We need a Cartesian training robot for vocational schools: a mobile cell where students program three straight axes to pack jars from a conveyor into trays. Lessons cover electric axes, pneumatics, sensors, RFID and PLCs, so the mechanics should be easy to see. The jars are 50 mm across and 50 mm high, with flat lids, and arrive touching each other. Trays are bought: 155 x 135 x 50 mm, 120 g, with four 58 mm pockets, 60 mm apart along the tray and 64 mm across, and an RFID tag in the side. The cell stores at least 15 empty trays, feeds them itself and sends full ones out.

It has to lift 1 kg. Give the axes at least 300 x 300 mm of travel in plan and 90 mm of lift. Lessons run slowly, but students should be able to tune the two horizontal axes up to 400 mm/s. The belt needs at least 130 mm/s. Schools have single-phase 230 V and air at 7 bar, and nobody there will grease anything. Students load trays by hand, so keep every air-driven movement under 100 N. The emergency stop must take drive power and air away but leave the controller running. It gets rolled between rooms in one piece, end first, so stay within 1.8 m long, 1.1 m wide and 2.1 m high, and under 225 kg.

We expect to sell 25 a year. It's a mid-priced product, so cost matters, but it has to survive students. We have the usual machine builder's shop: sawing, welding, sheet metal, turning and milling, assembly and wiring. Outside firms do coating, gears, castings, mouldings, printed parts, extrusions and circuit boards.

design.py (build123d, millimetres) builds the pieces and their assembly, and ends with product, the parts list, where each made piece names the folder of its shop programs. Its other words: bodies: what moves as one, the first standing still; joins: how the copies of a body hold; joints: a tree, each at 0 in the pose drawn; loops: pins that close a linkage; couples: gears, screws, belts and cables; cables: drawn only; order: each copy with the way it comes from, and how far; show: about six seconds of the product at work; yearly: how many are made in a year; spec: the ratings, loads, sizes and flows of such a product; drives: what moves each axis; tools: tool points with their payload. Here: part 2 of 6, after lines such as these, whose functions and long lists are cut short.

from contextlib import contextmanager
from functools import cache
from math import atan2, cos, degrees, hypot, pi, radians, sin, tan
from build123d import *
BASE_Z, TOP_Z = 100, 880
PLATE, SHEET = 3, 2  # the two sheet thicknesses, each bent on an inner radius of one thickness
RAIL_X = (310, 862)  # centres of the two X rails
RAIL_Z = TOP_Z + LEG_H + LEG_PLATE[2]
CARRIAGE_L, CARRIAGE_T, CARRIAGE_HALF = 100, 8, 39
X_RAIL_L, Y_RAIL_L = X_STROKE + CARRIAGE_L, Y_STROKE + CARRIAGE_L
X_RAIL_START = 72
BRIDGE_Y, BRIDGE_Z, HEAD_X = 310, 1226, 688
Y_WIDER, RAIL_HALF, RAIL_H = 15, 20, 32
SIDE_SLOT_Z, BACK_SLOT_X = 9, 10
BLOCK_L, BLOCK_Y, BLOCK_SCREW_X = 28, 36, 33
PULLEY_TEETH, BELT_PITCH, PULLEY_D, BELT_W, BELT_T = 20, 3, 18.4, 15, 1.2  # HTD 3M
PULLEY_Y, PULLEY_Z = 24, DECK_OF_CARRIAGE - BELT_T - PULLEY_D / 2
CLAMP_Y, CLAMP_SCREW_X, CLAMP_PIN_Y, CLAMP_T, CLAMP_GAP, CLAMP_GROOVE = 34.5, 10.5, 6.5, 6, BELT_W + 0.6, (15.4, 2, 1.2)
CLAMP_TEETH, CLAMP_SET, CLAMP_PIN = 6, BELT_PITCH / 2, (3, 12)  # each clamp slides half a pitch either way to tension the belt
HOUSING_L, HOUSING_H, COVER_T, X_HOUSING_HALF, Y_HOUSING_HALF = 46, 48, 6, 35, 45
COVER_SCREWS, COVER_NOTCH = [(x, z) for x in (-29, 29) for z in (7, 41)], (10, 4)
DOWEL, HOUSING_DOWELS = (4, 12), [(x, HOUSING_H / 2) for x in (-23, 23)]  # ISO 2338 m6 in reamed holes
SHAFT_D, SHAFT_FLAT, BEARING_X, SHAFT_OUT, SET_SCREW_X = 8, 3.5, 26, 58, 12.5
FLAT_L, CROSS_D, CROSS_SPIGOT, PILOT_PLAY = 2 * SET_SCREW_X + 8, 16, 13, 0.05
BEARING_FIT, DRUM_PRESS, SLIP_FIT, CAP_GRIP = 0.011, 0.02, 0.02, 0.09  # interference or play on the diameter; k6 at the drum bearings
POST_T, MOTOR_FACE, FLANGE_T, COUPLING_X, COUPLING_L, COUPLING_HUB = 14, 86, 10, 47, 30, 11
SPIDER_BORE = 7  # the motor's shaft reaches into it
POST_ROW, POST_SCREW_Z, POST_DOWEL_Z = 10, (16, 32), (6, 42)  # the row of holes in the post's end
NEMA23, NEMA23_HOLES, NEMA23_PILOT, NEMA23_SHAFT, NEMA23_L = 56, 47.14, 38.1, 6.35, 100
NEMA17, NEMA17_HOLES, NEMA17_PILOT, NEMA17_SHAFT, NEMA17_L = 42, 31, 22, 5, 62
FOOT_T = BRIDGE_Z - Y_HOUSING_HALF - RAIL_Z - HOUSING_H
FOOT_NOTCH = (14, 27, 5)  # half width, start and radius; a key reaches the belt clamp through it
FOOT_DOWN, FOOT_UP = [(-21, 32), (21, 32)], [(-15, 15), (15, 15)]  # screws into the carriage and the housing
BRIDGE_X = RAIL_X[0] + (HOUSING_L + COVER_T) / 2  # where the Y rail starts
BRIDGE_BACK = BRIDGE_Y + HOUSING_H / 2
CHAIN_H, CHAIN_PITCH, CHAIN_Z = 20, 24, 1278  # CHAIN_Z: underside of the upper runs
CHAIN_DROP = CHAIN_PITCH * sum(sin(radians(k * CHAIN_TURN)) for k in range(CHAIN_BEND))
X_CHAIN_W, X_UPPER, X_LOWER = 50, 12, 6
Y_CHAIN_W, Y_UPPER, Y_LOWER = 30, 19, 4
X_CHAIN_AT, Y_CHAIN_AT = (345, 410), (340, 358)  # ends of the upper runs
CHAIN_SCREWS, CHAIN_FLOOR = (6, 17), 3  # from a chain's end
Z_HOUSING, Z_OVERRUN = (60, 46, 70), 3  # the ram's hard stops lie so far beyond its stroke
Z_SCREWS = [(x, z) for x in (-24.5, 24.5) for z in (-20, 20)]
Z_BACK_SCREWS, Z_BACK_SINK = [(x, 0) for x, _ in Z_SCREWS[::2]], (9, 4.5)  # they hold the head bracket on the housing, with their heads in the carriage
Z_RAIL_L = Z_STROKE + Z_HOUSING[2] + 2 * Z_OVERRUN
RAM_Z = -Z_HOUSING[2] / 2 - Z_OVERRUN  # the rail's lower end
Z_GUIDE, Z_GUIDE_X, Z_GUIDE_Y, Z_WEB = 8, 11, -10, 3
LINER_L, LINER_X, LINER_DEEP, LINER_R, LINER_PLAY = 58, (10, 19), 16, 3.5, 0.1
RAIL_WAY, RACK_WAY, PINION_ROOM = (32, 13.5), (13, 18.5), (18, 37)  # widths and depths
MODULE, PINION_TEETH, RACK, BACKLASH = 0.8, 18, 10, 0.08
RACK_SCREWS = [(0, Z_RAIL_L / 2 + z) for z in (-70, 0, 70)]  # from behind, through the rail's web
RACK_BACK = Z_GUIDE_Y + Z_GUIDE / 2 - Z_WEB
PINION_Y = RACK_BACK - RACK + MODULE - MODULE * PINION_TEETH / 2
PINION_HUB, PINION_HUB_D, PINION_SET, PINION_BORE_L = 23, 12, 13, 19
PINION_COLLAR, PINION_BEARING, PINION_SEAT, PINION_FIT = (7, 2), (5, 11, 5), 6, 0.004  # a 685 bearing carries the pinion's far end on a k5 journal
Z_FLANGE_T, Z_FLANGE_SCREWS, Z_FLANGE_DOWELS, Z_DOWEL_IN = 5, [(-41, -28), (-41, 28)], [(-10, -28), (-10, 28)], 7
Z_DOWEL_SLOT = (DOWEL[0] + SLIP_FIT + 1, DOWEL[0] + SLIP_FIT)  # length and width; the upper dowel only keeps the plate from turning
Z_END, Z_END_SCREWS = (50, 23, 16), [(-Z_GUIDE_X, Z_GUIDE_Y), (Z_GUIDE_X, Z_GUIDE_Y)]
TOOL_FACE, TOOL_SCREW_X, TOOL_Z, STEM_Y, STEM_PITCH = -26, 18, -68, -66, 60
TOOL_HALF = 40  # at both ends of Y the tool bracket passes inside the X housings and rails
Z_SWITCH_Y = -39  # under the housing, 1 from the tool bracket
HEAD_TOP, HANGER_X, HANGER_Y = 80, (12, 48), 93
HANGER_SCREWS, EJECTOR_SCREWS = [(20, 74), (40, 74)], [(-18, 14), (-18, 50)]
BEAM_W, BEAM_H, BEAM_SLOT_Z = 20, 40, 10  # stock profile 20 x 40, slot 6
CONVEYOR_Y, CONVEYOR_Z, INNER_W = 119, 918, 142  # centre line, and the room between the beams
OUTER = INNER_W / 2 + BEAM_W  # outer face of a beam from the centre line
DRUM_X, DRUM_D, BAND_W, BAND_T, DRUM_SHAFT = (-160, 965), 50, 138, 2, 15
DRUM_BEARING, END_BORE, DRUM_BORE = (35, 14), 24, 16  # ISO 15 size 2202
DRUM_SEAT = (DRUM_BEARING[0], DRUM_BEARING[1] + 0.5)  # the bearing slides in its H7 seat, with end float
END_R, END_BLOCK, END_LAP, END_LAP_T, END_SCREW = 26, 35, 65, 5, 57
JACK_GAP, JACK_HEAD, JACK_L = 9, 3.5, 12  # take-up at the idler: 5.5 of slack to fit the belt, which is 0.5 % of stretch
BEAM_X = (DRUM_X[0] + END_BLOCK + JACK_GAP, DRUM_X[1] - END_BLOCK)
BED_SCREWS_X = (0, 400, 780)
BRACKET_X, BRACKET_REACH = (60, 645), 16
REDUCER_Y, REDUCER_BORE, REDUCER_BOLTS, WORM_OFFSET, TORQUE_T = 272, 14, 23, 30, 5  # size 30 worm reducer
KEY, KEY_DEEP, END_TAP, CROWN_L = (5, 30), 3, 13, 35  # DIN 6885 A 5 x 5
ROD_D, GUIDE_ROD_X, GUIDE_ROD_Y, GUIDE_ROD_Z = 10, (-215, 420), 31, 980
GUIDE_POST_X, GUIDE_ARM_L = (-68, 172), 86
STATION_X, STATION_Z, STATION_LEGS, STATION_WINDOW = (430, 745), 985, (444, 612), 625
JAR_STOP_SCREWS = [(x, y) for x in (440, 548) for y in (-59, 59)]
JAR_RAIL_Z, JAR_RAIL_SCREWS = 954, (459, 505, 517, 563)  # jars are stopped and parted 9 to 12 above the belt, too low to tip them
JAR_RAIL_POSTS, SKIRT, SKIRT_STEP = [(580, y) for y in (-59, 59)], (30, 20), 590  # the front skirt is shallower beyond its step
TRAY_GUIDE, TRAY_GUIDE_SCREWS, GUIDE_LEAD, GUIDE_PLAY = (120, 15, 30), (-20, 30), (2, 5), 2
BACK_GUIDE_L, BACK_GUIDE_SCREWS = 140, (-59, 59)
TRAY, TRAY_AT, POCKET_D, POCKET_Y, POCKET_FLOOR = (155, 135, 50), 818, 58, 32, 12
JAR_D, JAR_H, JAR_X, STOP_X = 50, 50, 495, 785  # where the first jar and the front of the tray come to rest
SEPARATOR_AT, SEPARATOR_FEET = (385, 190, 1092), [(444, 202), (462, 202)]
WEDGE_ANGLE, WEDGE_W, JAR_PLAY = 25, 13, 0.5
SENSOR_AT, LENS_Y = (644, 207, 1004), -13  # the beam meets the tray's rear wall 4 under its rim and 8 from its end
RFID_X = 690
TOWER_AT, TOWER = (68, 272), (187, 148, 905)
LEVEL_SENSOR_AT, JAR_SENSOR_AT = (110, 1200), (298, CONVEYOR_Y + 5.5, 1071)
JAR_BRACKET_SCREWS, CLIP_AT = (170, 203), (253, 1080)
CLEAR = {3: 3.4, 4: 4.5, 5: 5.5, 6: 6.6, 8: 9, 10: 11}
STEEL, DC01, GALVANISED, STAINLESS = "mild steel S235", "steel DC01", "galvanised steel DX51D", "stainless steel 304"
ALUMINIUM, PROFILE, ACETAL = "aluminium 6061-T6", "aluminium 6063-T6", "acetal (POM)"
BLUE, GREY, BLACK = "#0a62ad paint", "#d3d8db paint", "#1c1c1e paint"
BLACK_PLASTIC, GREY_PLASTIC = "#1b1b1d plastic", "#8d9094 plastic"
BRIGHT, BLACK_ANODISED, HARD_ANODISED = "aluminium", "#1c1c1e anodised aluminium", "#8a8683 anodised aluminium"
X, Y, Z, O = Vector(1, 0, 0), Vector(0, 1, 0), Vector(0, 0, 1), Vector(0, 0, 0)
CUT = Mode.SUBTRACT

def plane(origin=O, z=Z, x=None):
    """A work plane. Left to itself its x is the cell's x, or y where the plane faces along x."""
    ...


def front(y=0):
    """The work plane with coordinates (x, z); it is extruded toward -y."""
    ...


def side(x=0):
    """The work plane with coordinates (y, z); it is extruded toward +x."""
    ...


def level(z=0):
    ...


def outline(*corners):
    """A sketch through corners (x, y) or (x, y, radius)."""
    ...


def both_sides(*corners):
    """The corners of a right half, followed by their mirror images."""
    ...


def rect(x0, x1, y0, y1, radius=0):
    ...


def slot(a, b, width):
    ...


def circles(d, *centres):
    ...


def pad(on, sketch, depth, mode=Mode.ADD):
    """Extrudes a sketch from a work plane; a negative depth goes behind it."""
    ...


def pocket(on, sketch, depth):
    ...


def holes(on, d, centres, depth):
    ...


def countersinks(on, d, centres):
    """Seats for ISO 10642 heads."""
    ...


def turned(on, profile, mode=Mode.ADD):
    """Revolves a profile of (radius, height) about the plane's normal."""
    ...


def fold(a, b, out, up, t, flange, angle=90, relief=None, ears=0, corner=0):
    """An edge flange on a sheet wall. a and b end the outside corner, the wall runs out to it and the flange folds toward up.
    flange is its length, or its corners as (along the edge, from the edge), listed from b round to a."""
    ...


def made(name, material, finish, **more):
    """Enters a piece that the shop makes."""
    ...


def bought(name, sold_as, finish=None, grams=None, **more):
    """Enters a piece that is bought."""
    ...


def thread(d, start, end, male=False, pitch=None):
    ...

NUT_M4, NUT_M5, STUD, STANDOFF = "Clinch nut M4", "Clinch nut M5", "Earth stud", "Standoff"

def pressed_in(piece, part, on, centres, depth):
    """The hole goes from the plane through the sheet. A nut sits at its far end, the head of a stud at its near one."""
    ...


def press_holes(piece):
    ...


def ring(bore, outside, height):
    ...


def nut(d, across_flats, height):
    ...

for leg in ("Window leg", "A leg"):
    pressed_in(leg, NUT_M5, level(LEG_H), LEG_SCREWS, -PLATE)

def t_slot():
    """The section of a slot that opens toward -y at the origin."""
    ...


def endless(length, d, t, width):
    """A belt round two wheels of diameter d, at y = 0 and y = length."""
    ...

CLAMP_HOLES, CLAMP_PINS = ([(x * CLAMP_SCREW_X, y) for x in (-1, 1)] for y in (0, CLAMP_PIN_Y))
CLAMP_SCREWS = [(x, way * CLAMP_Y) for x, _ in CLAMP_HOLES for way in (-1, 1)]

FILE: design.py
CLAMP_SLOTS, CLAMP_SLOT_L = [(x, way * (CLAMP_Y + y / 2)) for x, y in CLAMP_PINS for way in (-1, 1)], CLAMP_PIN_Y + 2 * CLAMP_SET
CLAMP_SINK, CLAMP_GROOVES = (6.5, 3.5), [(k - (CLAMP_TEETH - 1) / 2) * BELT_PITCH for k in range(CLAMP_TEETH)]
TENSION_SCREWS = [(x, CARRIAGE_T / 2) for x, _ in CLAMP_PINS]


def block_screws(wider):
    return [(x * (BLOCK_SCREW_X + wider), y * BLOCK_Y) for x in (-1, 1) for y in (-1, 1)]


def carriage(wider, d, taps, sinks=()):
    half, top = CARRIAGE_HALF + wider, level(CARRIAGE_T)
    with BuildPart() as plate:
        pad(level(), rect(-half, half, -CARRIAGE_L / 2, CARRIAGE_L / 2, 2), CARRIAGE_T)
        holes(top, CLEAR[4], block_screws(wider), -CARRIAGE_T)
        holes(top, 8, block_screws(wider), -4.5)
        for x, y in CLAMP_SLOTS:
            pocket(top, slot((x, y - CLAMP_SLOT_L / 2), (x, y + CLAMP_SLOT_L / 2), CLEAR[3]), -CARRIAGE_T)
        for x, y in CLAMP_SCREWS:
            pocket(top, slot((x, y - CLAMP_SET), (x, y + CLAMP_SET), CLAMP_SINK[0]), -CLAMP_SINK[1])
        for way in (-1, 1):
            holes(front(way * CARRIAGE_L / 2), 3, TENSION_SCREWS, way * (CARRIAGE_L / 2 - CLAMP_Y - CLAMP_PIN_Y - CLAMP_SET))
        holes(top, d, taps, -CARRIAGE_T)
        if sinks:
            holes(top, Z_BACK_SINK[0], sinks, -Z_BACK_SINK[1])
    return plate.part


@made("X carriage", ALUMINIUM, BRIGHT)
def make_x_carriage():
    return carriage(0, 5, FOOT_DOWN)


@made("Y carriage", ALUMINIUM, BRIGHT)
def make_y_carriage():
    return carriage(Y_WIDER, 4, [(z, x) for x, z in Z_SCREWS], [(z, x) for x, z in Z_BACK_SCREWS])


@made("Belt clamp", ALUMINIUM, BRIGHT)
def make_belt_clamp():
    """Presses a belt end against the carriage."""
    length, w, deep = CLAMP_GROOVE
    with BuildPart() as clamp:
        pad(level(), rect(-14, 14, -10, 10, 1), -CLAMP_T)
        pocket(level(), rect(-CLAMP_GAP / 2, CLAMP_GAP / 2, -11, 11), -BELT_T)
        for y in CLAMP_GROOVES:
            pocket(level(-BELT_T), slot(((w - length) / 2, y), ((length - w) / 2, y), w), -deep)
        holes(level(), 3, CLAMP_HOLES, -CLAMP_T)
        holes(level(), CLAMP_PIN[0], CLAMP_PINS, -CLAMP_T)
    return clamp.part


@made("Bridge foot", ALUMINIUM, BLACK_ANODISED)
def make_bridge_foot():
    half, start, r = FOOT_NOTCH
    with BuildPart() as foot:
        pad(level(), outline(*both_sides((28, -20, 4), (28, 42, 4), (half, 42, 2), (half, start, r))), FOOT_T)
        holes(level(), CLEAR[5], FOOT_DOWN + FOOT_UP, FOOT_T)
        holes(level(FOOT_T), 10, FOOT_DOWN, -6)
        holes(level(), 10, FOOT_UP, 9)
    return foot.part


POST_BACK = HOUSING_L + POST_T
MOTOR_SCREWS = [(x * NEMA23_HOLES / 2, y * NEMA23_HOLES / 2) for x in (-1, 1) for y in (-1, 1)]
POST_DOWELS = [(POST_ROW, z) for z in POST_DOWEL_Z]


@made("Motor post", ALUMINIUM, BRIGHT)
def make_motor_post():
    """Closes a driven housing in place of its cover and reaches toward -x. Dowels to housing and flange centre the motor within 0.1."""
    end = side(FLANGE_T - MOTOR_FACE)
    with BuildPart() as post:
        pad(front(), rect(FLANGE_T - MOTOR_FACE, X_HOUSING_HALF, 0, HOUSING_H), -POST_T)
        holes(front(), CLEAR[4], COVER_SCREWS, -POST_T)
        holes(front(), DOWEL[0], HOUSING_DOWELS, -DOWEL[1] / 2)
        holes(end, 4, [(POST_ROW, z) for z in POST_SCREW_Z], 14)
        holes(end, DOWEL[0], POST_DOWELS, DOWEL[1] / 2)
    return post.part


FLANGE_SCREWS, FLANGE_DOWELS = ([(HOUSING_L + POST_ROW - PULLEY_Y, z - PULLEY_Z) for z in row] for row in (POST_SCREW_Z, POST_DOWEL_Z))


@made("Motor flange", ALUMINIUM, BRIGHT)
def make_motor_flange():
    """NEMA 23 face, drawn from the shaft's axis."""
    with BuildPart() as flange:
        pad(side(), rect(-30, POST_BACK - PULLEY_Y + 1, -29, 29, 3), FLANGE_T)
        holes(side(), NEMA23_PILOT + PILOT_PLAY, [(0, 0)], FLANGE_T)
        holes(side(), 4, MOTOR_SCREWS, FLANGE_T)
        holes(side(), CLEAR[4], FLANGE_SCREWS, FLANGE_T)
        holes(side(), DOWEL[0], FLANGE_DOWELS, FLANGE_T)
    return flange.part


STEPPER_23 = "stepper motor NEMA 23, 1.8 deg, 2 N m, 2.8 A, with 500-line encoder"
STEPPER_17 = "stepper motor NEMA 17, 1.8 deg, 0.5 N m, 1.8 A, with 500-line encoder"


def motor_plugs(y, heights, length):
    """The power and encoder sockets of a stepper, with their keyed M12 plugs, along +y."""
    for z in heights:
        turned(plane((0, y - 1, z), Y), [(0, 0), (6, 0), (6, 8), (7.5, 8), (7.5, 20), (6.5, 22), (6.5, length - 8), (4, length), (0, length)])


@bought("Stepper 56", STEPPER_23, BLACK, 1080)
def make_stepper_56():
    """The face is z = 0 and the shaft points to +z."""
    half, notch = NEMA23 / 2, NEMA23_HOLES / 2 - 4.5
    with BuildPart() as motor:
        pad(level(), rect(-half, half, -half, half, 4), -5)
        quarter = [(notch, -half, 1), (notch, -notch, 3), (half, -notch, 1), (half, notch, 1), (notch, notch, 3), (notch, half, 1)]
        pad(level(-5), outline(*both_sides(*quarter)), 5 - NEMA23_L)
        pad(level(), circles(NEMA23_PILOT), 1.6)
        holes(level(), 5, MOTOR_SCREWS, -5)
        holes(level(1.6), NEMA23_SHAFT + 0.1, [(0, 0)], -9.6)
        holes(level(-8), 30.6, [(0, 0)], -60)
        motor_plugs(half, (-72, -90), 34)
    return motor.part


@bought("Rotor 56", STEPPER_23, "steel", 220)
def make_rotor_56():
    r = NEMA23_SHAFT / 2
    with BuildPart() as rotor:
        turned(level(), [(0, 21), (r, 21), (r, -8.1), (15, -8.1), (15, -67.9), (0, -67.9)])
    return rotor.part


JAW_COUPLING = "jaw coupling 20 x 30 with clamp hubs and a bored spider, bores 6.35 and 8"


def jaw_hub(bore):
    """From the coupling's middle toward +z, with two jaws."""
    with BuildPart() as hub:
        pad(level(4), circles(20), COUPLING_L / 2 - 4)
        holes(level(4), bore, [(0, 0)], COUPLING_L)
        for way in (-1, 1):
            pad(level(-3), outline((way * 4.5, -2), (way * 9.3, -3.5), (way * 9.3, 3.5), (way * 4.5, 2)), 7)
        pocket(level(6), rect(-0.4, 0.4, 0, 11), COUPLING_L)
    return hub.part


@bought("Motor hub", JAW_COUPLING, BRIGHT, 9, material=ALUMINIUM)
def make_motor_hub():
    return jaw_hub(NEMA23_SHAFT)


@bought("Shaft hub", JAW_COUPLING, BRIGHT, 9, material=ALUMINIUM)
def make_shaft_hub():
    return jaw_hub(SHAFT_D)


@bought("Spider", JAW_COUPLING, "#d02535 plastic", 2, material="TPU")
def make_spider():
    with BuildPart() as spider:
        with BuildSketch(level(-4)):
            Circle(9.8)
            with PolarLocations(0, 4):
                add(outline((4.5, -2), (9.3, -3.5), (11, -3.5), (11, 3.5), (9.3, 3.5), (4.5, 2)), mode=CUT)
            Circle(SPIDER_BORE / 2, mode=CUT)
        extrude(amount=8)
    return spider.part


@bought("Clamp coupling", "bellows coupling 20 x 30 with clamp hubs, bores 8, 3 N m, takes 2 degrees", BRIGHT, 20, material=ALUMINIUM)
def make_clamp_coupling():
    """One at each end lets the cross shaft lie aslant between the two modules without bending."""
    bellows = COUPLING_L - 2 * COUPLING_HUB
    with BuildPart() as coupling:
        for start in (0, COUPLING_L - COUPLING_HUB):
            pad(side(start), circles(20), COUPLING_HUB)
            holes(side(start), SHAFT_D, [(0, 0)], COUPLING_HUB)
            pocket(side(start), rect(0, 11, -0.4, 0.4), COUPLING_HUB)
        waves = [(7 + 2.5 * (k % 2), bellows * k / 8) for k in range(9)]
        turned(side(COUPLING_HUB), [*waves, *[(radius - 1, x) for radius, x in reversed(waves)]])
    return coupling.part


SWITCH_T = 9


@bought("Limit switch", "inductive limit switch 24 V, PNP, normally closed, 3 mm range on all metals", "#2a2a2c plastic", 12)
def make_limit_switch():
    """It senses through the spot in the middle of its +y face, 1 from its target; the cable leaves at an end."""
    with BuildPart() as switch:
        pad(level(), rect(-14, 14, -5.5, 10, 1.5), SWITCH_T)
        holes(front(10), 6, [(0, SWITCH_T / 2)], 0.2)
        holes(level(), CLEAR[5], [(0, 0)], SWITCH_T)
    return switch.part


# ---------------------------------------------------------------- cable chains
def chain_link(width, floor=0, first=False, last=False, hole=CLEAR[4]):
    """Runs along x from its eyes to its pins, and bends toward +z. An end link has a floor, on the side given, for two screws.
    Stops inside its cheeks hold it straight, so a run carries itself: the longest, of 456, sags less than 10. Stops."""
    half, wall, lap, boss, pin = CHAIN_H / 2, 3, 1.4, 8, 6
    eye, tip, inner = (0, 0), (CHAIN_PITCH, 0), width / 2 - wall
    cheek = outline((1.5, -half), (CHAIN_PITCH - 1.5, -half), (CHAIN_PITCH - 0.2, 0), (CHAIN_PITCH - 5.5, half), (5.5, half), (0.2, 0))
    with BuildPart() as link:
        for way in (-1, 1):
            outside, inside = front(way * width / 2), front(way * inner)
            pad(outside, cheek, way * wall)
            if not first:
                pad(outside, circles(2 * boss), way * lap)
                holes(inside, 2 * boss + 0.4, [eye], way * (lap - wall))
                holes(outside, pin + 0.2, [eye], way * wall)
            if not last:
                pad(inside, circles(2 * boss, tip), -way * lap)
                holes(outside, 2 * boss + 0.4, [tip], way * (wall - lap))
                pad(inside, circles(pin, tip), -way * wall)
        if floor:
            screws = [(CHAIN_PITCH - x if last else x, 0) for x in CHAIN_SCREWS]
            pad(level(floor * half), rect(3, CHAIN_PITCH - 3, -inner, inner), -floor * CHAIN_FLOOR)
            holes(level(floor * half), hole, screws, -floor * CHAIN_FLOOR)
        else:
            pad(level(half), rect(6, CHAIN_PITCH - 6, -inner, inner), -2)
            pad(level(-half), rect(3, CHAIN_PITCH - 3, -inner, inner), 2)
    return link.part


WIDE_CHAIN, NARROW_CHAIN = "self-supporting cable chain 44 x 16 inside, pitch 24, with end links", "self-supporting cable chain 24 x 16 inside, pitch 24, with end links"


@bought("X chain start", WIDE_CHAIN, BLACK_PLASTIC, 7, material="PA6")
def make_x_chain_start():
    return chain_link(X_CHAIN_W, -1, first=True)


@bought("X chain link", WIDE_CHAIN, BLACK_PLASTIC, 7, material="PA6")
def make_x_chain_link():
    return chain_link(X_CHAIN_W)


@bought("X chain end", WIDE_CHAIN, BLACK_PLASTIC, 7, material="PA6")
def make_x_chain_end():
    return chain_link(X_CHAIN_W, 1, last=True)


@bought("Y chain start", NARROW_CHAIN, BLACK_PLASTIC, 5, material="PA6")
def make_y_chain_start():
    return chain_link(Y_CHAIN_W, 1, first=True)


@bought("Y chain link", NARROW_CHAIN, BLACK_PLASTIC, 5, material="PA6")
def make_y_chain_link():
    return chain_link(Y_CHAIN_W)


END_INSERTS = [thread(4, (CHAIN_PITCH - x, 0, -CHAIN_H / 2), (CHAIN_PITCH - x, 0, CHAIN_FLOOR - CHAIN_H / 2)) for x in CHAIN_SCREWS]


@bought("Y chain end", NARROW_CHAIN, BLACK_PLASTIC, 5, material="PA6", threads=END_INSERTS)
def make_y_chain_end():
    """It has threaded inserts, and is screwed on from below."""
    return chain_link(Y_CHAIN_W, -1, last=True, hole=4)


CHAIN_BRACKET_X = BRIDGE_X + 22
CHAIN_LOW = CHAIN_Z - CHAIN_DROP  # underside of the lower runs
X_CHAIN_END = X_CHAIN_AT[1] + (X_UPPER - X_LOWER) * CHAIN_PITCH
Y_CHAIN_END = Y_CHAIN_AT[0] + (Y_UPPER - Y_LOWER) * CHAIN_PITCH
ANCHOR_Y = X_RAIL_START + X_RAIL_L + POST_BACK
UPPER_ENDS = [(Y_CHAIN_AT[0] + x, Y_CHAIN_AT[1]) for x in CHAIN_SCREWS] + [(X_CHAIN_AT[0], X_CHAIN_AT[1] + y) for y in CHAIN_SCREWS]
pressed_in("Chain bracket", NUT_M4, level(CHAIN_Z - BRIDGE_Z), [(x - CHAIN_BRACKET_X, y - BRIDGE_BACK) for x, y in UPPER_ENDS], -PLATE)
pressed_in("Chain anchor", NUT_M4, level(CHAIN_LOW - RAIL_Z), [(X_CHAIN_AT[0] - RAIL_X[0], X_CHAIN_END + y - ANCHOR_Y) for y in CHAIN_SCREWS], -PLATE)
HANGER_CHAIN_SCREWS = [(Y_CHAIN_END + x - HEAD_X, Y_CHAIN_AT[1] - BRIDGE_BACK + HOUSING_H) for x in CHAIN_SCREWS]
pressed_in("Head bracket", NUT_M4, level(HEAD_TOP), HANGER_SCREWS + EJECTOR_SCREWS, -SHEET)


@made("Chain bracket", STEEL, BLUE)
def make_chain_bracket():
    """On the back of the Y rail; carries the upper ends of both chains."""
    top = CHAIN_Z - BRIDGE_Z
    with BuildPart() as bracket:
        pad(front(), outline((-20, -22, 5), (20, -22, 5), (20, top), (-20, top)), -PLATE)
        fold((-20, 0, top), (20, 0, top), Z, Y, PLATE, [(40, 103, 8), (-22, 103, 8), (-22, 30), (0, 12)])
        holes(front(), CLEAR[5], [(0, -BACK_SLOT_X), (0, BACK_SLOT_X)], -PLATE)
        press_holes("Chain bracket")
    return bracket.part


@made("Chain anchor", STEEL, BLUE)
def make_chain_anchor():
    """Behind the left X housing."""
    top, x = CHAIN_LOW - RAIL_Z, X_CHAIN_AT[0] - RAIL_X[0]
    with BuildPart() as anchor:
        pad(front(), outline((-37, 33, 4), (x + 25, 33, 4), (x + 25, top), (x - 25, top), (x - 25, 62), (-37, 50, 4)), -PLATE)
        fold((x - 25, PLATE, top), (x + 25, PLATE, top), Z, -Y, PLATE, ANCHOR_Y + PLATE - X_CHAIN_END + 2, relief=0, corner=4)
        holes(front(), CLEAR[4], COVER_SCREWS[1::2], -PLATE)
        press_holes("Chain anchor")
    return anchor.part


# ---------------------------------------------------------------- Z unit and tool
@made("Head bracket", STEEL, BLUE)
def make_head_bracket():
    """Shuts the ram and its liners in the Z housing, lies on the carriage, and reaches back over the bridge."""
    half, low = Z_HOUSING[0] / 2, -Z_HOUSING[2] / 2
    with BuildPart() as bracket:
        pad(front(), outline((-half, low, 3), (half, low, 3), (half, HEAD_TOP), (-half, HEAD_TOP)), SHEET)
        reach = HANGER_Y - 4
        fold((-half, -SHEET, HEAD_TOP), (half, -SHEET, HEAD_TOP), Z, Y, SHEET, [(2 * half, 12), (half + HANGER_X[1], 50), (half + HANGER_X[1], reach, 4), (0, reach, 4)])
        holes(front(), CLEAR[4], Z_SCREWS + Z_BACK_SCREWS, SHEET)
        press_holes("Head bracket")
    return bracket.part


@made("Chain hanger", STEEL, BLUE)
def make_chain_hanger():
    """Hangs behind the Y chain and takes its lower end."""
    (x0, x1), top, low = HANGER_X, HEAD_TOP + SHEET, CHAIN_LOW - SHEET - BRIDGE_Z
    with BuildPart() as hanger:
        pad(front(HANGER_Y), rect(x0, x1, low, top), SHEET)
        fold((x0, HANGER_Y, top), (x1, HANGER_Y, top), Z, -Y, SHEET, 28, corner=3)
        fold((x0, HANGER_Y, low), (x1, HANGER_Y, low), -Z, -Y, SHEET, 33, corner=3)
        holes(level(top), CLEAR[4], HANGER_SCREWS, -SHEET)
        holes(level(low), CLEAR[4], HANGER_CHAIN_SCREWS, SHEET)
    return hanger.part


Z_FRONT = -SHEET - Z_HOUSING[1]


@made("Z housing", ALUMINIUM, BLACK_ANODISED)
def make_z_housing():
    """Open at the back for the rail, its liners and the rack; bored from the left for the pinion and its bearing."""
    w, deep, h = Z_HOUSING
    back = front(-SHEET)
    with BuildPart() as housing:
        pad(back, rect(-w / 2, w / 2, -h / 2, h / 2, 2), deep)
        for width, depth in (RAIL_WAY, RACK_WAY):
            pocket(back, rect(-width / 2, width / 2, -h, h), depth)
        pocket(back, rect(-LINER_X[1], LINER_X[1], -LINER_L / 2, LINER_L / 2, LINER_R), LINER_DEEP)
        holes(side(-w / 2), PINION_ROOM[0], [(PINION_Y, 0)], PINION_ROOM[1])
        holes(side(-w / 2), PINION_BEARING[1], [(PINION_Y, 0)], PINION_ROOM[1] + PINION_SEAT)
        holes(side(-w / 2), 4, Z_FLANGE_SCREWS, 9)
        holes(side(-w / 2), DOWEL[0], Z_FLANGE_DOWELS, Z_DOWEL_IN)
        holes(back, CLEAR[4], Z_SCREWS, deep)
        holes(back, 4, Z_BACK_SCREWS, 10.5)
        holes(front(Z_FRONT), 8, Z_SCREWS, -24.5)
        holes(level(-h / 2), 5, [(0, Z_SWITCH_Y)], 10)
    return housing.part


@made("Z liner", ACETAL, "#e8e2c8 plastic")
def make_z_liner():
    """Drawn from the middle of the rail.."""
    reach = Z_GUIDE / 2 + LINER_PLAY
    with BuildPart() as liner:
        pad(front(LINER_DEEP / 2), outline((LINER_X[0], -LINER_L / 2), (LINER_X[1], -LINER_L / 2, LINER_R), (LINER_X[1], LINER_L / 2, LINER_R), (LINER_X[0], LINER_L / 2)), LINER_DEEP)
        pocket(level(-LINER_L / 2), rect(0, Z_GUIDE_X + reach, -reach, reach), LINER_L)
    return liner.part


@made("Z rail", ALUMINIUM, "#a9a6a4 anodised aluminium")
def make_z_rail():
    """Two square guides, and between them the web that the rack lies on."""
    inner, outer, back, fore = Z_GUIDE_X - Z_GUIDE / 2, Z_GUIDE_X + Z_GUIDE / 2, Z_GUIDE_Y + Z_GUIDE / 2, Z_GUIDE_Y - Z_GUIDE / 2
    with BuildPart() as rail:
        pad(level(), outline(*both_sides((outer, back), (outer, fore), (inner, fore), (inner, RACK_BACK))), Z_RAIL_L)
        holes(front(back), CLEAR[3], RACK_SCREWS, Z_WEB)
        countersinks(plane((0, back, 0), Y), 3, [(x, -z) for x, z in RACK_SCREWS])
        for z, depth in ((0, 14), (Z_RAIL_L, -14)):
            holes(level(z), 4, Z_END_SCREWS, depth)
    return rail.part


TOOTH_PITCH = pi * MODULE
RACK_GAPS = [-RAM_Z + k * TOOTH_PITCH for k in range(-6, 47)]


@made("Rack", "stainless steel 303", "stainless steel")
def make_rack():
    tip, flank = RACK_BACK - RACK, tan(radians(20))
    gap = TOOTH_PITCH / 4 + BACKLASH / 2
    wide, narrow = gap + MODULE * flank, gap - 1.25 * MODULE * flank
    with BuildPart() as rack:
        pad(level(), rect(-RACK / 2, RACK / 2, tip, RACK_BACK), Z_RAIL_L)
        with BuildSketch(side(-RACK / 2)):
            with Locations(*[(tip, z) for z in RACK_GAPS]):
                add(outline((0, -wide), (2.25 * MODULE, -narrow), (2.25 * MODULE, narrow), (0, wide)))
        extrude(amount=RACK, mode=CUT)
        holes(front(RACK_BACK), 3, RACK_SCREWS, 7)
    return rack.part


@made("Pinion", "brass C360", "brass")
def make_pinion():
    """Along z, with a hub toward -z for the motor's shaft and a journal toward +z. Of 69 N on the teeth the journal's bearing
    takes 56 and the motor's 13.."""
    pitch_r = MODULE * PINION_TEETH / 2
    base, root, tip = pitch_r * cos(radians(20)), pitch_r - 1.25 * MODULE, pitch_r + MODULE

    def flank(r):
        roll = max((r / base) ** 2 - 1, 0) ** 0.5
        return (TOOTH_PITCH / 2 - BACKLASH) / (2 * pitch_r) + tan(radians(20)) - radians(20) - roll + atan2(roll, 1)

    radii = [base + (tip - base) * k / 4 for k in range(5)]
    collar, seat, journal = PINION_COLLAR[0] / 2, PINION_COLLAR[1], (PINION_BEARING[0] + PINION_FIT) / 2
    end = seat + PINION_BEARING[2] + 0.5
    with BuildPart() as pinion:
        with BuildSketch(level(-RACK / 2)):
            Circle(tip)
            with BuildLine(mode=Mode.PRIVATE) as gap:
                low = [(r * cos(pi / PINION_TEETH - flank(r)), -r * sin(pi / PINION_TEETH - flank(r))) for r in radii]
                foot = (low[0][0] * root / base, low[0][1] * root / base)
                Spline(*low)
                Spline(*[(x, -y) for x, y in low])
                Polyline(low[0], foot, (foot[0], -foot[1]), (low[0][0], -low[0][1]))
                Polyline(low[-1], (tip + 1, 0), (low[-1][0], -low[-1][1]))
            with PolarLocations(0, PINION_TEETH, start_angle=180 / PINION_TEETH):
                add(Face(gap.wire()), mode=CUT)
        extrude(amount=RACK)
        pad(level(-RACK / 2), circles(PINION_HUB_D), -PINION_HUB)
        turned(level(RACK / 2), [(0, 0), (collar, 0), (collar, seat), (journal, seat), (journal, end - 0.5), (journal - 0.5, end), (0, end)])
        holes(level(-RACK / 2 - PINION_HUB), NEMA17_SHAFT, [(0, 0)], PINION_BORE_L)
        holes(front(-7), 3, [(0, -RACK / 2 - PINION_SET)], -7)
    return pinion.part


NEMA17_SCREWS = [(x * NEMA17_HOLES / 2, y * NEMA17_HOLES / 2) for x in (-1, 1) for y in (-1, 1)]


@made("Z motor plate", ALUMINIUM, BLACK_ANODISED)
def make_z_motor_plate():
    """NEMA 17 face; x = 0 lies on the housing. Its dowels, one in a hole and one in a slot, fix the pinion's distance from the rack."""
    screws, reach = [(PINION_Y + y, z) for y, z in NEMA17_SCREWS], (Z_DOWEL_SLOT[0] - Z_DOWEL_SLOT[1]) / 2
    with BuildPart() as plate:
        pad(side(), rect(Z_FRONT, -SHEET - 1, -Z_HOUSING[2] / 2 + 2, Z_HOUSING[2] / 2 - 2, 3), -Z_FLANGE_T)
        holes(side(), NEMA17_PILOT + PILOT_PLAY, [(PINION_Y, 0)], -Z_FLANGE_T)
        holes(side(), CLEAR[3], screws, -Z_FLANGE_T)
        countersinks(side(), 3, screws)
        holes(side(), CLEAR[4], Z_FLANGE_SCREWS, -Z_FLANGE_T)
        holes(side(), DOWEL[0], Z_FLANGE_DOWELS[:1], -Z_FLANGE_T)
        pocket(side(), Pos(*Z_FLANGE_DOWELS[1]) * slot((0, -reach), (0, reach), Z_DOWEL_SLOT[1]), -Z_FLANGE_T)
    return plate.part


@bought("Stepper 42", STEPPER_17, BLACK, 340, threads=[thread(3, (x, y, 0), (x, y, -4.5)) for x, y in NEMA17_SCREWS])
def make_stepper_42():
    half = NEMA17 / 2
    with BuildPart() as motor:
        pad(level(), outline(*both_sides((half - 4, -half), (half, 4 - half), (half, half - 4), (half - 4, half))), -NEMA17_L)
        pad(level(), circles(NEMA17_PILOT), 2)
        holes(level(), 3, NEMA17_SCREWS, -4.5)
        holes(level(2), NEMA17_SHAFT + 0.1, [(0, 0)], -8)
        holes(level(-6), 22.6, [(0, 0)], -34)
        motor_plugs(half, (-14, -50), 60)
    return motor.part


@bought("Rotor 42", STEPPER_17, "steel", 70)
def make_rotor_42():
    r = NEMA17_SHAFT / 2
    with BuildPart() as rotor:
        turned(level(), [(0, 24), (r, 24), (r, -6.1), (11, -6.1), (11, -39.9), (0, -39.9)])
        pocket(level(8), rect(-r, r, -r, 0.5 - r), 16)
    return rotor.part

@made("Z end piece", ACETAL, BLACK_PLASTIC)
def make_z_end_piece():
    """z = 0 meets the rail's end."""
    w, deep, t = Z_END
    with BuildPart() as end:
        pad(level(), rect(-w / 2, w / 2, TOOL_FACE, TOOL_FACE + deep, 3), t)
        holes(level(), CLEAR[4], Z_END_SCREWS, t)
        holes(level(t), 8, Z_END_SCREWS, -6)
        holes(front(TOOL_FACE), 4, [(-TOOL_SCREW_X, t / 2), (TOOL_SCREW_X, t / 2)], -14)
    return end.part


TOOL_SCREW_Z = RAM_Z - Z_END[2] / 2


@made("Tool bracket", STEEL, BLUE)
def make_tool_bracket():
    """The left stem slides out in its open slot for wide jars. Its upright trips the Z switch as the ram comes to the top."""
    half, top = TOOL_HALF, RAM_Z
    with BuildPart() as bracket:
        pad(front(TOOL_FACE), outline((-half, TOOL_Z), (half, TOOL_Z), (half, top, 5), (-half, top, 5)), SHEET)
        reach = TOOL_FACE - STEM_Y + 13
        fold((-half, TOOL_FACE, TOOL_Z), (half, TOOL_FACE, TOOL_Z), -Z, -Y, SHEET, reach, corner=3)
        holes(front(TOOL_FACE), CLEAR[4], [(-TOOL_SCREW_X, TOOL_SCREW_Z), (TOOL_SCREW_X, TOOL_SCREW_Z)], SHEET)
        holes(level(TOOL_Z), 14.4, [(STEM_PITCH / 2, STEM_Y)], SHEET)
        pocket(level(TOOL_Z), slot((-STEM_PITCH / 2, STEM_Y), (-2 * half, STEM_Y), 14.4), SHEET)
    return bracket.part


STEM = "sprung suction stem M14x1, 15 stroke, with 4 mm push-in fitting"
STEM_TOP, STEM_TIP, SLEEVE_H, CUP_H = 95, -58, 72, 17


@bought("Stem sleeve", STEM, "stainless steel", 35, threads=[thread(14, O, (0, 0, -10), male=True, pitch=1)])
def make_stem_sleeve():
    with BuildPart() as sleeve:
        turned(level(), [(3.05, -10), (7, -10), (7, 0), (9, 0), (9, 2), (6, 2), (6, SLEEVE_H - 14), (5, SLEEVE_H - 12), (5, SLEEVE_H), (3.05, SLEEVE_H)])
    return sleeve.part


@bought("Stem rod", STEM, "stainless steel", 25, threads=[thread(5, (0, 0, STEM_TIP), (0, 0, STEM_TIP + 7))])
def make_stem_rod():
    with BuildPart() as rod:
        turned(level(), [(2.5, STEM_TIP), (5, STEM_TIP), (5, STEM_TIP + 9), (3, STEM_TIP + 9), (3, SLEEVE_H), (4.5, SLEEVE_H), (4.5, STEM_TOP), (1.2, STEM_TOP), (1.2, STEM_TIP + 7), (2.5, STEM_TIP + 7)])
    return rod.part


@bought("Suction cup", "suction cup 20, nitrile, with M5 nipple", "#b9b9b4 rubber", 4, threads=[thread(5, O, (0, 0, 5), male=True)])
def make_suction_cup():
    with BuildPart() as cup:
        turned(level(), [(1.2, 5), (2.5, 5), (2.5, 0), (5, 0), (5, -5), (8, -8), (5, -11), (10, -CUP_H), (8.5, -CUP_H), (1.2, -11)])
    return cup.part


@bought("Vacuum generator", "vacuum generator 24 V with air-saving valve and vacuum switch", GREY_PLASTIC, 110)
def make_vacuum_generator():
    (x, y0), (_, y1) = EJECTOR_SCREWS
    with BuildPart() as ejector:
        pad(level(), rect(x - 10, x + 10, y0 - 8, y1 + 8, 2), 5)
        pad(level(5), rect(x - 10, x + 10, y0 + 5, y1 - 5, 2), 42)
        pad(level(47), circles(10, (x, y0 + 11), (x, y1 - 11)), 14)
        holes(level(), CLEAR[4], EJECTOR_SCREWS, 5)
    return ejector.part


# ---------------------------------------------------------------- conveyor
BEAM_L = BEAM_X[1] - BEAM_X[0]


@made("Conveyor beam", PROFILE, BRIGHT)
def make_conveyor_beam():
    """Sawn from stock profile with closed narrow faces; its cavities are left out"""
    with BuildPart() as beam:
        with BuildSketch(Plane.YZ):
            RectangleRounded(BEAM_W, BEAM_H, 1.5)
            with Locations(*[Location((way * BEAM_W / 2, z), way * 90) for way in (-1, 1) for z in (-BEAM_SLOT_Z, BEAM_SLOT_Z)]):
                add(t_slot(), mode=CUT)
        extrude(amount=BEAM_L)
        holes(front(BEAM_W / 2), CLEAR[5], [(x - BEAM_X[0], 0) for x in BED_SCREWS_X], BEAM_W)
    return beam.part


for way in (-1, 1):
    pressed_in("Slider bed", NUT_M5, front(way * INNER_W / 2), [(x - BEAM_X[0], 0) for x in BED_SCREWS_X], way * PLATE)


@made("Slider bed", GALVANISED, "zinc steel")
def make_slider_bed():
    """Carries the belt."""
    top, half = DRUM_D / 2, INNER_W / 2
    with BuildPart() as bed:
        pad(level(top), rect(0, BEAM_L, -half, half), -PLATE)
        for way in (-1, 1):
            fold((0, way * half, top), (BEAM_L, way * half, top), Y * way, -Z, PLATE, top + 10)
        press_holes("Slider bed")
    return bed.part


END_SCREWS = [(END_SCREW, -BEAM_SLOT_Z), (END_SCREW, BEAM_SLOT_Z)]


@made("End plate", ALUMINIUM, BLACK_ANODISED)
def make_end_plate():
    """Holds a drum bearing; y = 0 is the inner face. At the idler a jack bolt bears on the beam's end and slides the lap
    along the slots, which tensions and tracks the belt."""
    t, (seat, deep) = BEAM_W + END_LAP_T, DRUM_SEAT
    with BuildPart() as plate:
        pad(front(), circles(2 * END_R), -t)
        pad(front(), outline((0, -END_R), (END_LAP, -END_R, 3), (END_LAP, END_R, 3), (0, END_R)), -t)
        pocket(front(), rect(END_BLOCK, END_LAP, -END_R, END_R), -BEAM_W)
        holes(front(), seat, [(0, 0)], -deep)
        turned(front(), [(0, 0), (seat / 2 + 0.5, 0), (0, -seat / 2 - 0.5)], CUT)
        holes(front(), END_BORE, [(0, 0)], -t)
        holes(front(), CLEAR[5], END_SCREWS, -t)
        holes(side(END_BLOCK), 5, [(BEAM_W / 2, 0)], -JACK_L - 2)
    return plate.part


@made("Drum", ALUMINIUM, BRIGHT)
def make_drum():
    """Crowned so that the belt tracks."""
    r, face, end = DRUM_D / 2, BAND_W / 2, INNER_W / 2
    bore = DRUM_BORE / 2
    with BuildPart() as drum:
        half = [(bore, end), (10, end), (10, face), (r - 0.4, face), (r, face - CROWN_L)]
        turned(level(), [*half, *[(radius, -z) for radius, z in reversed(half)]])
        holes(side(), 6, [(0, 0)], r + 1)
    return drum.part


SHAFT_END = INNER_W / 2 + DRUM_BEARING[1] + 3
JOURNAL_R = (DRUM_SHAFT + BEARING_FIT) / 2


def drum_shaft(*far_end):
    """The drum's seat lies between two bearing journals; far_end is the rest of the profile."""
    r, seat, shoulder = JOURNAL_R, (DRUM_BORE + DRUM_PRESS) / 2, INNER_W / 2
    turned(level(), [(0, -SHAFT_END), (r - 1, -SHAFT_END), (r, 1 - SHAFT_END), (r, -shoulder), (seat, 2 - shoulder), (seat, shoulder - 2), (r, shoulder), *far_end])


@made("Idler drum shaft", "steel C45", "blackened steel")
def make_idler_drum_shaft():
    with BuildPart() as shaft:
        drum_shaft((JOURNAL_R, SHAFT_END - 1), (JOURNAL_R - 1, SHAFT_END), (0, SHAFT_END))
    return shaft.part


KEY_Z = REDUCER_Y - CONVEYOR_Y
DRIVE_END = KEY_Z + 31
REDUCER_SHOULDER = KEY_Z - 31.5


@made("Drive drum shaft", "steel C45", "blackened steel")
def make_drive_drum_shaft():
    small, (key_w, key_l) = (REDUCER_BORE - SLIP_FIT) / 2, KEY
    with BuildPart() as shaft:
        drum_shaft((JOURNAL_R, REDUCER_SHOULDER), (small, REDUCER_SHOULDER), (small, DRIVE_END - 1), (small - 1, DRIVE_END), (0, DRIVE_END))
        pocket(side(small - KEY_DEEP), slot((0, KEY_Z - (key_l - key_w) / 2), (0, KEY_Z + (key_l - key_w) / 2), key_w), 5)
        holes(level(DRIVE_END), 5, [(0, 0)], -END_TAP)
    return shaft.part


@bought("Shaft washer", "end washer 5.3 x 20 x 2", "zinc steel", 5)
def make_shaft_washer():
    return ring(5.3, 20, 2)


@bought("Key", "parallel key DIN 6885 A 5x5x30", "steel", 6)
def make_key():
    key_w, key_l = KEY
    with BuildPart() as key:
        pad(side(REDUCER_BORE / 2 - KEY_DEEP), slot((0, (key_w - key_l) / 2), (0, (key_l - key_w) / 2), key_w), key_w)
    return key.part


@bought("Conveyor belt", "endless conveyor belt, PVC on fabric, 138 x 2", "#1f8a58 rubber", 800, material="fabric")
def make_conveyor_belt():
    return endless(DRUM_X[1] - DRUM_X[0], DRUM_D, BAND_T, BAND_W)


REDUCER_SCREWS = [(x * REDUCER_BOLTS, z * REDUCER_BOLTS) for x in (-1, 1) for z in (-1, 1)]
TORQUE_Y = CONVEYOR_Y + OUTER + END_LAP_T
REDUCER_FACE = TORQUE_Y + TORQUE_T - REDUCER_Y
GEARMOTOR = "three-phase motor 0.09 kW, 230 V in delta, on a size 30 worm gear 25:1, hollow shaft 14"


@made("Torque plate", STEEL, BLACK)
def make_torque_plate():
    """Keeps the gearmotor from turning with its shaft."""
    with BuildPart() as plate:
        pad(front(), circles(84), -TORQUE_T)
        pad(front(), rect(-END_LAP, 0, -22, 22, 3), -TORQUE_T)
        holes(front(), 24, [(0, 0)], -TORQUE_T)
        holes(front(), CLEAR[5], REDUCER_SCREWS + [(-x, z) for x, z in END_SCREWS], -TORQUE_T)
        countersinks(front(), 5, REDUCER_SCREWS)
    return plate.part


@bought("Gearmotor", GEARMOTOR, "#b4b5b3 paint", 4300, threads=[thread(5, (x, REDUCER_FACE, z), (x, REDUCER_FACE + 9, z)) for x, z in REDUCER_SCREWS])
def make_gearmotor():
    """Drawn from the middle of the hollow shaft, with the motor hanging down."""
    with BuildPart() as unit:
        pad(front(28), rect(-40, 57, -40, 40, 6), 56)
        for x in (-27, 44):
            for y in (-22, 22):
                pad(level(-42), rect(x - 9, x + 9, y - 6, y + 6, 2), 87)
        pad(level(40), circles(36, (WORM_OFFSET, 0)), 6)
        turned(front(), [(0, 0), (27, 0), (27, -REDUCER_FACE - 9), (40, -REDUCER_FACE - 9), (40, -REDUCER_FACE), (0, -REDUCER_FACE)])
        motor = plane((WORM_OFFSET, 0, 0))
        turned(motor, [(0, -38), (24, -38), (24, -50), (40, -52), (40, -66), (49, -72), (49, -185), (55, -185), (55, -238, 14), (0, -238)])
        with BuildSketch(plane((WORM_OFFSET, 0, -185))):
            with PolarLocations(50, 20):
                Rectangle(8, 2.5)
        extrude(amount=105)
        pad(level(-160), rect(WORM_OFFSET - 36, WORM_OFFSET + 36, 40, 92, 6), 72)
        holes(front(30), 25.2, [(0, 0)], 30 - REDUCER_FACE)
        holes(front(REDUCER_FACE), 5, REDUCER_SCREWS, -9)
    return unit.part


@bought("Gearmotor output", GEARMOTOR, "steel", 200)
def make_gearmotor_output():
    with BuildPart() as output:
        pad(front(31.5), circles(25), 63)
        holes(front(31.5), REDUCER_BORE, [(0, 0)], 63)
        pocket(front(31.5), rect(-KEY[0] / 2, KEY[0] / 2, 0, REDUCER_BORE / 2 + 2.3), 63)
    return output.part


BRACKET_SLOT_Z = CONVEYOR_Z + BEAM_SLOT_Z - TOP_Z


@made("Conveyor bracket", STEEL, BLUE)
def make_conveyor_bracket():
    """y = 0 lies on the beam; the slot sets the belt's height."""
    with BuildPart() as bracket:
        pad(front(), outline((-18, 0), (18, 0), (18, 72, 16), (-18, 72, 16)), PLATE)
        fold((-18, 0, 0), (18, 0, 0), -Z, -Y, PLATE, 28, corner=9)
        pocket(front(), slot((0, BRACKET_SLOT_Z - 7), (0, BRACKET_SLOT_Z + 7), CLEAR[5]), PLATE)
        holes(level(), CLEAR[6], [(0, -BRACKET_REACH)], PLATE)
    return bracket.part


def round_bar(d, length):
    r = d / 2
    with BuildPart() as bar:
        turned(level(), [(0, 0), (r - 0.5, 0), (r, 0.5), (r, length - 0.5), (r - 0.5, length), (0, length)])
    return bar.part


@made("Guide rod", STAINLESS, "stainless steel")
def make_guide_rod():
    return round_bar(ROD_D, GUIDE_ROD_X[1] - GUIDE_ROD_X[0])


@made("Guide arm", STAINLESS, "stainless steel")
def make_guide_arm():
    """Serves as post and as arm."""
    return round_bar(ROD_D, GUIDE_ARM_L)


POST_OFF, POST_FOOT_SCREWS, ARM_OFF = 9, (-14, 14), 13
POST_FOOT_T, POST_FOOT_SLIT = 9, (4.5, 1)  # the slit's distance from the beam, and its width


@bought("Post foot", "foot clamp for a 10 mm rod", BLACK_PLASTIC, 18, material="PA6-GF30")
def make_post_foot():
    """Its saddle hangs on a web at one end. Both screws cross the slit, and draw the saddle onto the post as they fix the foot."""
    with BuildPart() as foot:
        pad(front(), slot((-8, 0), (8, 0), 26), POST_FOOT_T)
        pad(level(-14), rect(-8.5, 8.5, -POST_OFF - 9, -0.5, 5), 30)
        holes(level(-14), ROD_D, [(0, -POST_OFF)], 30)
        pocket(front(-POST_FOOT_SLIT[0]), rect(-19.5, 22, -15, 17), POST_FOOT_SLIT[1])
        holes(front(), CLEAR[5], [(x, 0) for x in POST_FOOT_SCREWS], POST_FOOT_T)
    return foot.part


@bought("Cross clamp", "cross clamp for two 10 mm rods", BLACK_PLASTIC, 16, material="PA6-GF30")
def make_cross_clamp():
    """The post goes along z at the origin and the arm along y beside it."""
    with BuildPart() as clamp:
        pad(level(-10), rect(-17, ARM_OFF + 17, -11, 11, 7), 20)
        holes(level(-10), ROD_D, [(0, 0)], 20)
        holes(front(11), ROD_D, [(ARM_OFF, 0)], 22)
        pocket(level(-10), rect(-18, 0, -0.5, 0.5), 20)
        pocket(front(11), rect(ARM_OFF, ARM_OFF + 18, -0.5, 0.5), 22)
    return clamp.part


@bought("Rod clamp", "tee clamp for two 10 mm rods", BLACK_PLASTIC, 14, material="PA6-GF30")
def make_rod_clamp():
    """The guide rod goes along x at the origin and stands out toward the jars; the arm comes from -y."""
    with BuildPart() as clamp:
        pad(side(-14), outline((3.5, -8), (3.5, 8), (-8, 12, 5), (-34, 9, 4), (-34, -9, 4), (-8, -12, 5)), 28)
        holes(side(-14), ROD_D, [(0, 0)], 28)
        holes(front(-10), ROD_D, [(0, 0)], 25)
    return clamp.part


STATION_HALF = OUTER + PLATE
STATION_SLOT_Z = CONVEYOR_Z + BEAM_SLOT_Z - STATION_Z
TRAY_GUIDES = [(STATION_WINDOW + TRAY_GUIDE[0] / 2, way * (TRAY[1] + GUIDE_PLAY + TRAY_GUIDE[1]) / 2) for way in (-1, 1)]
BACK_GUIDE_X = STATION_WINDOW - TRAY_GUIDE[1] / 2
GUIDE_SCREWS = [(x + s, y) for x, y in TRAY_GUIDES for s in TRAY_GUIDE_SCREWS] + [(BACK_GUIDE_X, y) for y in BACK_GUIDE_SCREWS]
SENSOR_HOLES, STATION_FLANGE_Z, RFID_SCREWS = (-12.5, 12.5), -18, (-19, 19)
SENSOR_BRACKET_SCREWS = [(-30, STATION_FLANGE_Z), (-14, STATION_FLANGE_Z)]
SKIRT_SCREWS = [(x, STATION_FLANGE_Z) for x in JAR_RAIL_SCREWS]
pressed_in("Station plate", NUT_M5, level(), JAR_STOP_SCREWS, -PLATE)
pressed_in("Station plate", NUT_M4, level(), [(x, y - CONVEYOR_Y) for x, y in SEPARATOR_FEET], -PLATE)
pressed_in("Station plate", NUT_M4, front(STATION_HALF), [(SENSOR_AT[0] + x, z) for x, z in SENSOR_BRACKET_SCREWS] + [(RFID_X + x, STATION_FLANGE_Z) for x in RFID_SCREWS], PLATE)
pressed_in("Jar rail", NUT_M4, front(-OUTER), SKIRT_SCREWS, -PLATE)


@made("Station plate", STEEL, BLUE)
def make_station_plate():
    """Bridges the belt: jars stop on its left and the tray is filled in its window. y = 0 is the belt's centre line."""
    x0, x1 = STATION_X

    def leg(x, depth):
        return [(x - x0 + 9, depth), (x - x0 + 9, 68, 6), (x - x0 - 9, 68, 6), (x - x0 - 9, depth)]

    def skirt(deep, right):
        step = [(SKIRT_STEP - x0, right), (SKIRT_STEP - x0, deep)] if right < deep else []
        return [(x1 - x0, right, 3), *leg(STATION_LEGS[1], right), *step, *leg(STATION_LEGS[0], deep), (0, deep)]

    with BuildPart() as plate:
        pad(level(), rect(x0, x1, -STATION_HALF, STATION_HALF), -PLATE)
        for way, right in zip((1, -1), SKIRT):
            fold((x0, way * STATION_HALF, 0), (x1, way * STATION_HALF, 0), Y * way, -Z, PLATE, skirt(SKIRT[0], right))
        pocket(level(), rect(x0 - 20, 532, -36, 36, 10), -PLATE)
        pocket(level(), rect(STATION_WINDOW, x1 + 20, -BAND_W / 2 - 1, BAND_W / 2 + 1, 3), -PLATE)
        for x in STATION_LEGS:
            pocket(front(STATION_HALF), slot((x, STATION_SLOT_Z - 2), (x, STATION_SLOT_Z + 16), CLEAR[5]), 2 * STATION_HALF)
        holes(level(), CLEAR[4], GUIDE_SCREWS + JAR_RAIL_POSTS, -PLATE)
        holes(front(-STATION_HALF), CLEAR[4], SKIRT_SCREWS, -PLATE)
        pocket(front(STATION_HALF), Pos(RFID_X, STATION_FLANGE_Z) * rect(-12, 12, -SKIRT[0], 9, 3), PLATE)  # the RFID head reads through it; open below, so that no steel rings its coil
        press_holes("Station plate")
    return plate.part


JAR_X0, JAR_X1, VEE_DEEP = STATION_X[0] - 5, 560, 23
WEDGE_X = JAR_X - JAR_D / 2 - JAR_PLAY  # the wedge's straight face passes behind the first jar


def jar_vee(play):
    """From the rear wall round to the front one, for a jar at its stop: the walls stand off it by play, the vee by what that has over the least."""
    way = JAR_D / 2 + play
    apex = round(JAR_X + (way - JAR_PLAY) * hypot(way, VEE_DEEP) / way, 1)
    return [(apex - VEE_DEEP, way, 10), (apex, 0, 12), (apex - VEE_DEEP, -way, 10), (JAR_X0 + 8, -way), (JAR_X0, -36, 4)]


@made("Jar stop", STEEL, BLACK)
def make_jar_stop():
    """Stands 1 off the shoulders of the first two jars, and keeps them from leaning."""
    half, play = 69, JAR_PLAY + 1
    with BuildPart() as stop:
        pad(level(), outline((JAR_X0, -half, 5), (JAR_X1, -half, 5), (JAR_X1, half, 5), (JAR_X0, half, 5), (JAR_X0, 36, 4), (JAR_X0 + 8, JAR_D / 2 + play), *jar_vee(play)), PLATE)
        holes(level(), CLEAR[5], JAR_STOP_SCREWS, PLATE)
    return stop.part


@made("Jar rail", GALVANISED, "zinc steel")
def make_jar_rail():
    """Hangs on the station's front skirt and two posts. Its vee stops the first jar at the foot, and its front wall backs the second against the wedge.
    z = 0 is the station's top.."""
    low, x0, x1, back = JAR_RAIL_Z - STATION_Z, STATION_LEGS[0] + 2, SKIRT_STEP - 2, 67
    with BuildPart() as rail:
        rear_wall = [(x1, back, 5), (WEDGE_X + 8, back, 5), (WEDGE_X + 8, JAR_D / 2 + JAR_PLAY + 4), (WEDGE_X + 20, JAR_D / 2 + JAR_PLAY)]
        pad(level(low), outline((x0, -OUTER), (x1, -OUTER), *rear_wall, *jar_vee(JAR_PLAY), (JAR_X0, -60, 5), (x0, -75)), PLATE)
        fold((x0, -OUTER, low), (x1, -OUTER, low), -Y, Z, PLATE, -low - 2 * PLATE - 1, corner=3)
        holes(level(low), CLEAR[4], JAR_RAIL_POSTS, PLATE)
        press_holes("Jar rail")
    return rail.part


RAIL_POST_L = STATION_Z - JAR_RAIL_Z - 2 * PLATE


@bought("Jar rail post", f"hexagon spacer M4 x {RAIL_POST_L}, tapped through", "zinc steel", 6, threads=[thread(4, O, (0, 0, RAIL_POST_L))])
def make_jar_rail_post():
    return nut(4, 7, RAIL_POST_L)


def guide_strip(length, screws):
    """Along x, hanging from z = 0. Its bevels lead the tray in from above."""
    (_, t, h), (wide, high) = TRAY_GUIDE, GUIDE_LEAD
    with BuildPart() as guide:
        pad(side(-length / 2), outline(*both_sides((t / 2, -h), (t / 2, -high), (t / 2 - wide, 0))), length)
        holes(level(), 4, [(x, 0) for x in screws], -12)
    return guide.part


@made("Tray guide", ACETAL, BLACK_PLASTIC)
def make_tray_guide():
    """Between two of them a tray can yaw 1 degree, which moves a pocket 1.5 at most."""
    return guide_strip(TRAY_GUIDE[0], TRAY_GUIDE_SCREWS)


@made("Back guide", ACETAL, BLACK_PLASTIC)
def make_back_guide():
    return guide_strip(BACK_GUIDE_L, BACK_GUIDE_SCREWS)


@made("Side plate", STAINLESS, "stainless steel")
def make_side_plate():
    """Stands on the front beam at the end of the tray station; drawn from its screw."""
    with BuildPart() as plate:
        pad(front(), outline(*both_sides((14, -28, 3), (14, 6), (22, 14), (22, 24, 3))), SHEET)
        holes(front(), CLEAR[5], [(0, 0)], SHEET)
    return plate.part


@made("Exit guide", STAINLESS, "stainless steel")
def make_exit_guide():
    with BuildPart() as guide:
        pad(front(), outline((-14, -28, 3), (14, -28, 3), (14, 32), (-14, 32)), SHEET)
        fold((-14, -SHEET, 32), (14, -SHEET, 32), Z, Y, SHEET, 23, corner=6)
        holes(front(), CLEAR[5], [(0, 0)], SHEET)
    return guide.part


SENSOR_T, SENSOR_SET = 11, 2


def sensor_body():
    """Lies on z = 0, with its plug toward +y."""
    pad(level(), rect(-10, 10, -17, 17, 2), SENSOR_T)
    pad(plane((0, 17, SENSOR_T / 2), Y), circles(9), 14)
    holes(level(), CLEAR[3], [(0, y) for y in SENSOR_HOLES], SENSOR_T)


@bought("Photo sensor", "photoelectric sensor 24 V, PNP, with background suppression 5 to 100 mm and M8 plug", "#c81e32 plastic", 20)
def make_photo_sensor():
    """It looks along +x."""
    with BuildPart() as sensor:
        sensor_body()
        pad(side(8), circles(6, (LENS_Y, SENSOR_T / 2)), 2.5)
    return sensor.part


@bought("Level sensor", "flat photoelectric sensor 24 V, IO-Link, with M8 plug", "#c81e32 plastic", 20)
def make_level_sensor():
    """It looks through the face that it lies on.."""
    with BuildPart() as sensor:
        sensor_body()
        pad(level(), circles(6), -0.5)
    return sensor.part


@made("Sensor bracket", STEEL, BLUE)
def make_sensor_bracket():
    """On the rear skirt of the station plate, whose top is z = 0; the slots set the beam's height. The sensor lies on x = 0."""
    y, z = SENSOR_AT[1] - CONVEYOR_Y - STATION_HALF, SENSOR_AT[2] - STATION_Z
    low, high = STATION_FLANGE_Z - 11, STATION_FLANGE_Z + 9
    with BuildPart() as bracket:
        pad(side(), outline((0, low), (16, low, 3), (16, 6, 8), (y + 8, z + 18, 3), (y - 8, z + 18, 3), (y - 8, 1, 3), (0, 1)), PLATE)
        fold((PLATE, 0, low), (PLATE, 0, high), -Y, -X, PLATE, 41, corner=3)
        for x, mid in SENSOR_BRACKET_SCREWS:
            pocket(front(), slot((x, mid - SENSOR_SET), (x, mid + 1), CLEAR[4]), -PLATE)
        holes(side(), 3, [(y, z + dz) for dz in SENSOR_HOLES], PLATE)
    return bracket.part


GUARD_FACE = TOWER_AT[0] + TOWER[0] + SHEET + PLATE


@made("Jar sensor bracket", STEEL, BLUE)
def make_jar_sensor_bracket():
    """Holds the jar sensor over the middle of the lane, looking down on the lids from 66; the slots set it across the lane.
    Drawn from where the sensor's face meets the guard."""
    x, end = JAR_SENSOR_AT[0] - GUARD_FACE, JAR_BRACKET_SCREWS[-1] - JAR_SENSOR_AT[1] + 12
    with BuildPart() as bracket:
        pad(side(), outline((0, -10), (end, -10, 5), (end, 10, 5), (0, 10)), PLATE)
        fold((0, 0, -10), (0, 0, 10), -Y, X, PLATE, x + 18, corner=3)
        for y in JAR_BRACKET_SCREWS:
            pocket(side(), Pos(y - JAR_SENSOR_AT[1], 0) * slot((-2 * SENSOR_SET, 0), (2 * SENSOR_SET, 0), CLEAR[4]), PLATE)
        holes(front(), 3, [(x + dx, 0) for dx in SENSOR_HOLES], -PLATE)
    return bracket.part


@bought("Cable clip", "P-clip for a 3 mm cable, hole 4.5", BLACK_PLASTIC, 1, material="PA6")
def make_cable_clip():
    """Lies on z = 0; the cable runs along y."""
    with BuildPart() as clip:
        pad(level(), rect(-9, 5, -5, 5, 1), 2)
        pad(front(5), circles(5.6, (-9, 2.8)), 10)
        holes(front(5), 3.2, [(-9, 2.8)], 10)
        holes(level(), CLEAR[4], [(0, 0)], 2)
    return clip.part


@bought("RFID head", "RFID read-write head 24 V, IO-Link", "#2c63b5 plastic", 45)
def make_rfid_head():
    with BuildPart() as head:
        pad(level(), rect(-26, 26, -11, 11, 3), 12)
        holes(level(), CLEAR[4], [(x, 0) for x in RFID_SCREWS], 12)
    return head.part


COMPACT_CYLINDER = "guided compact air cylinder, 20 bore, 15 stroke, with magnetic switches"
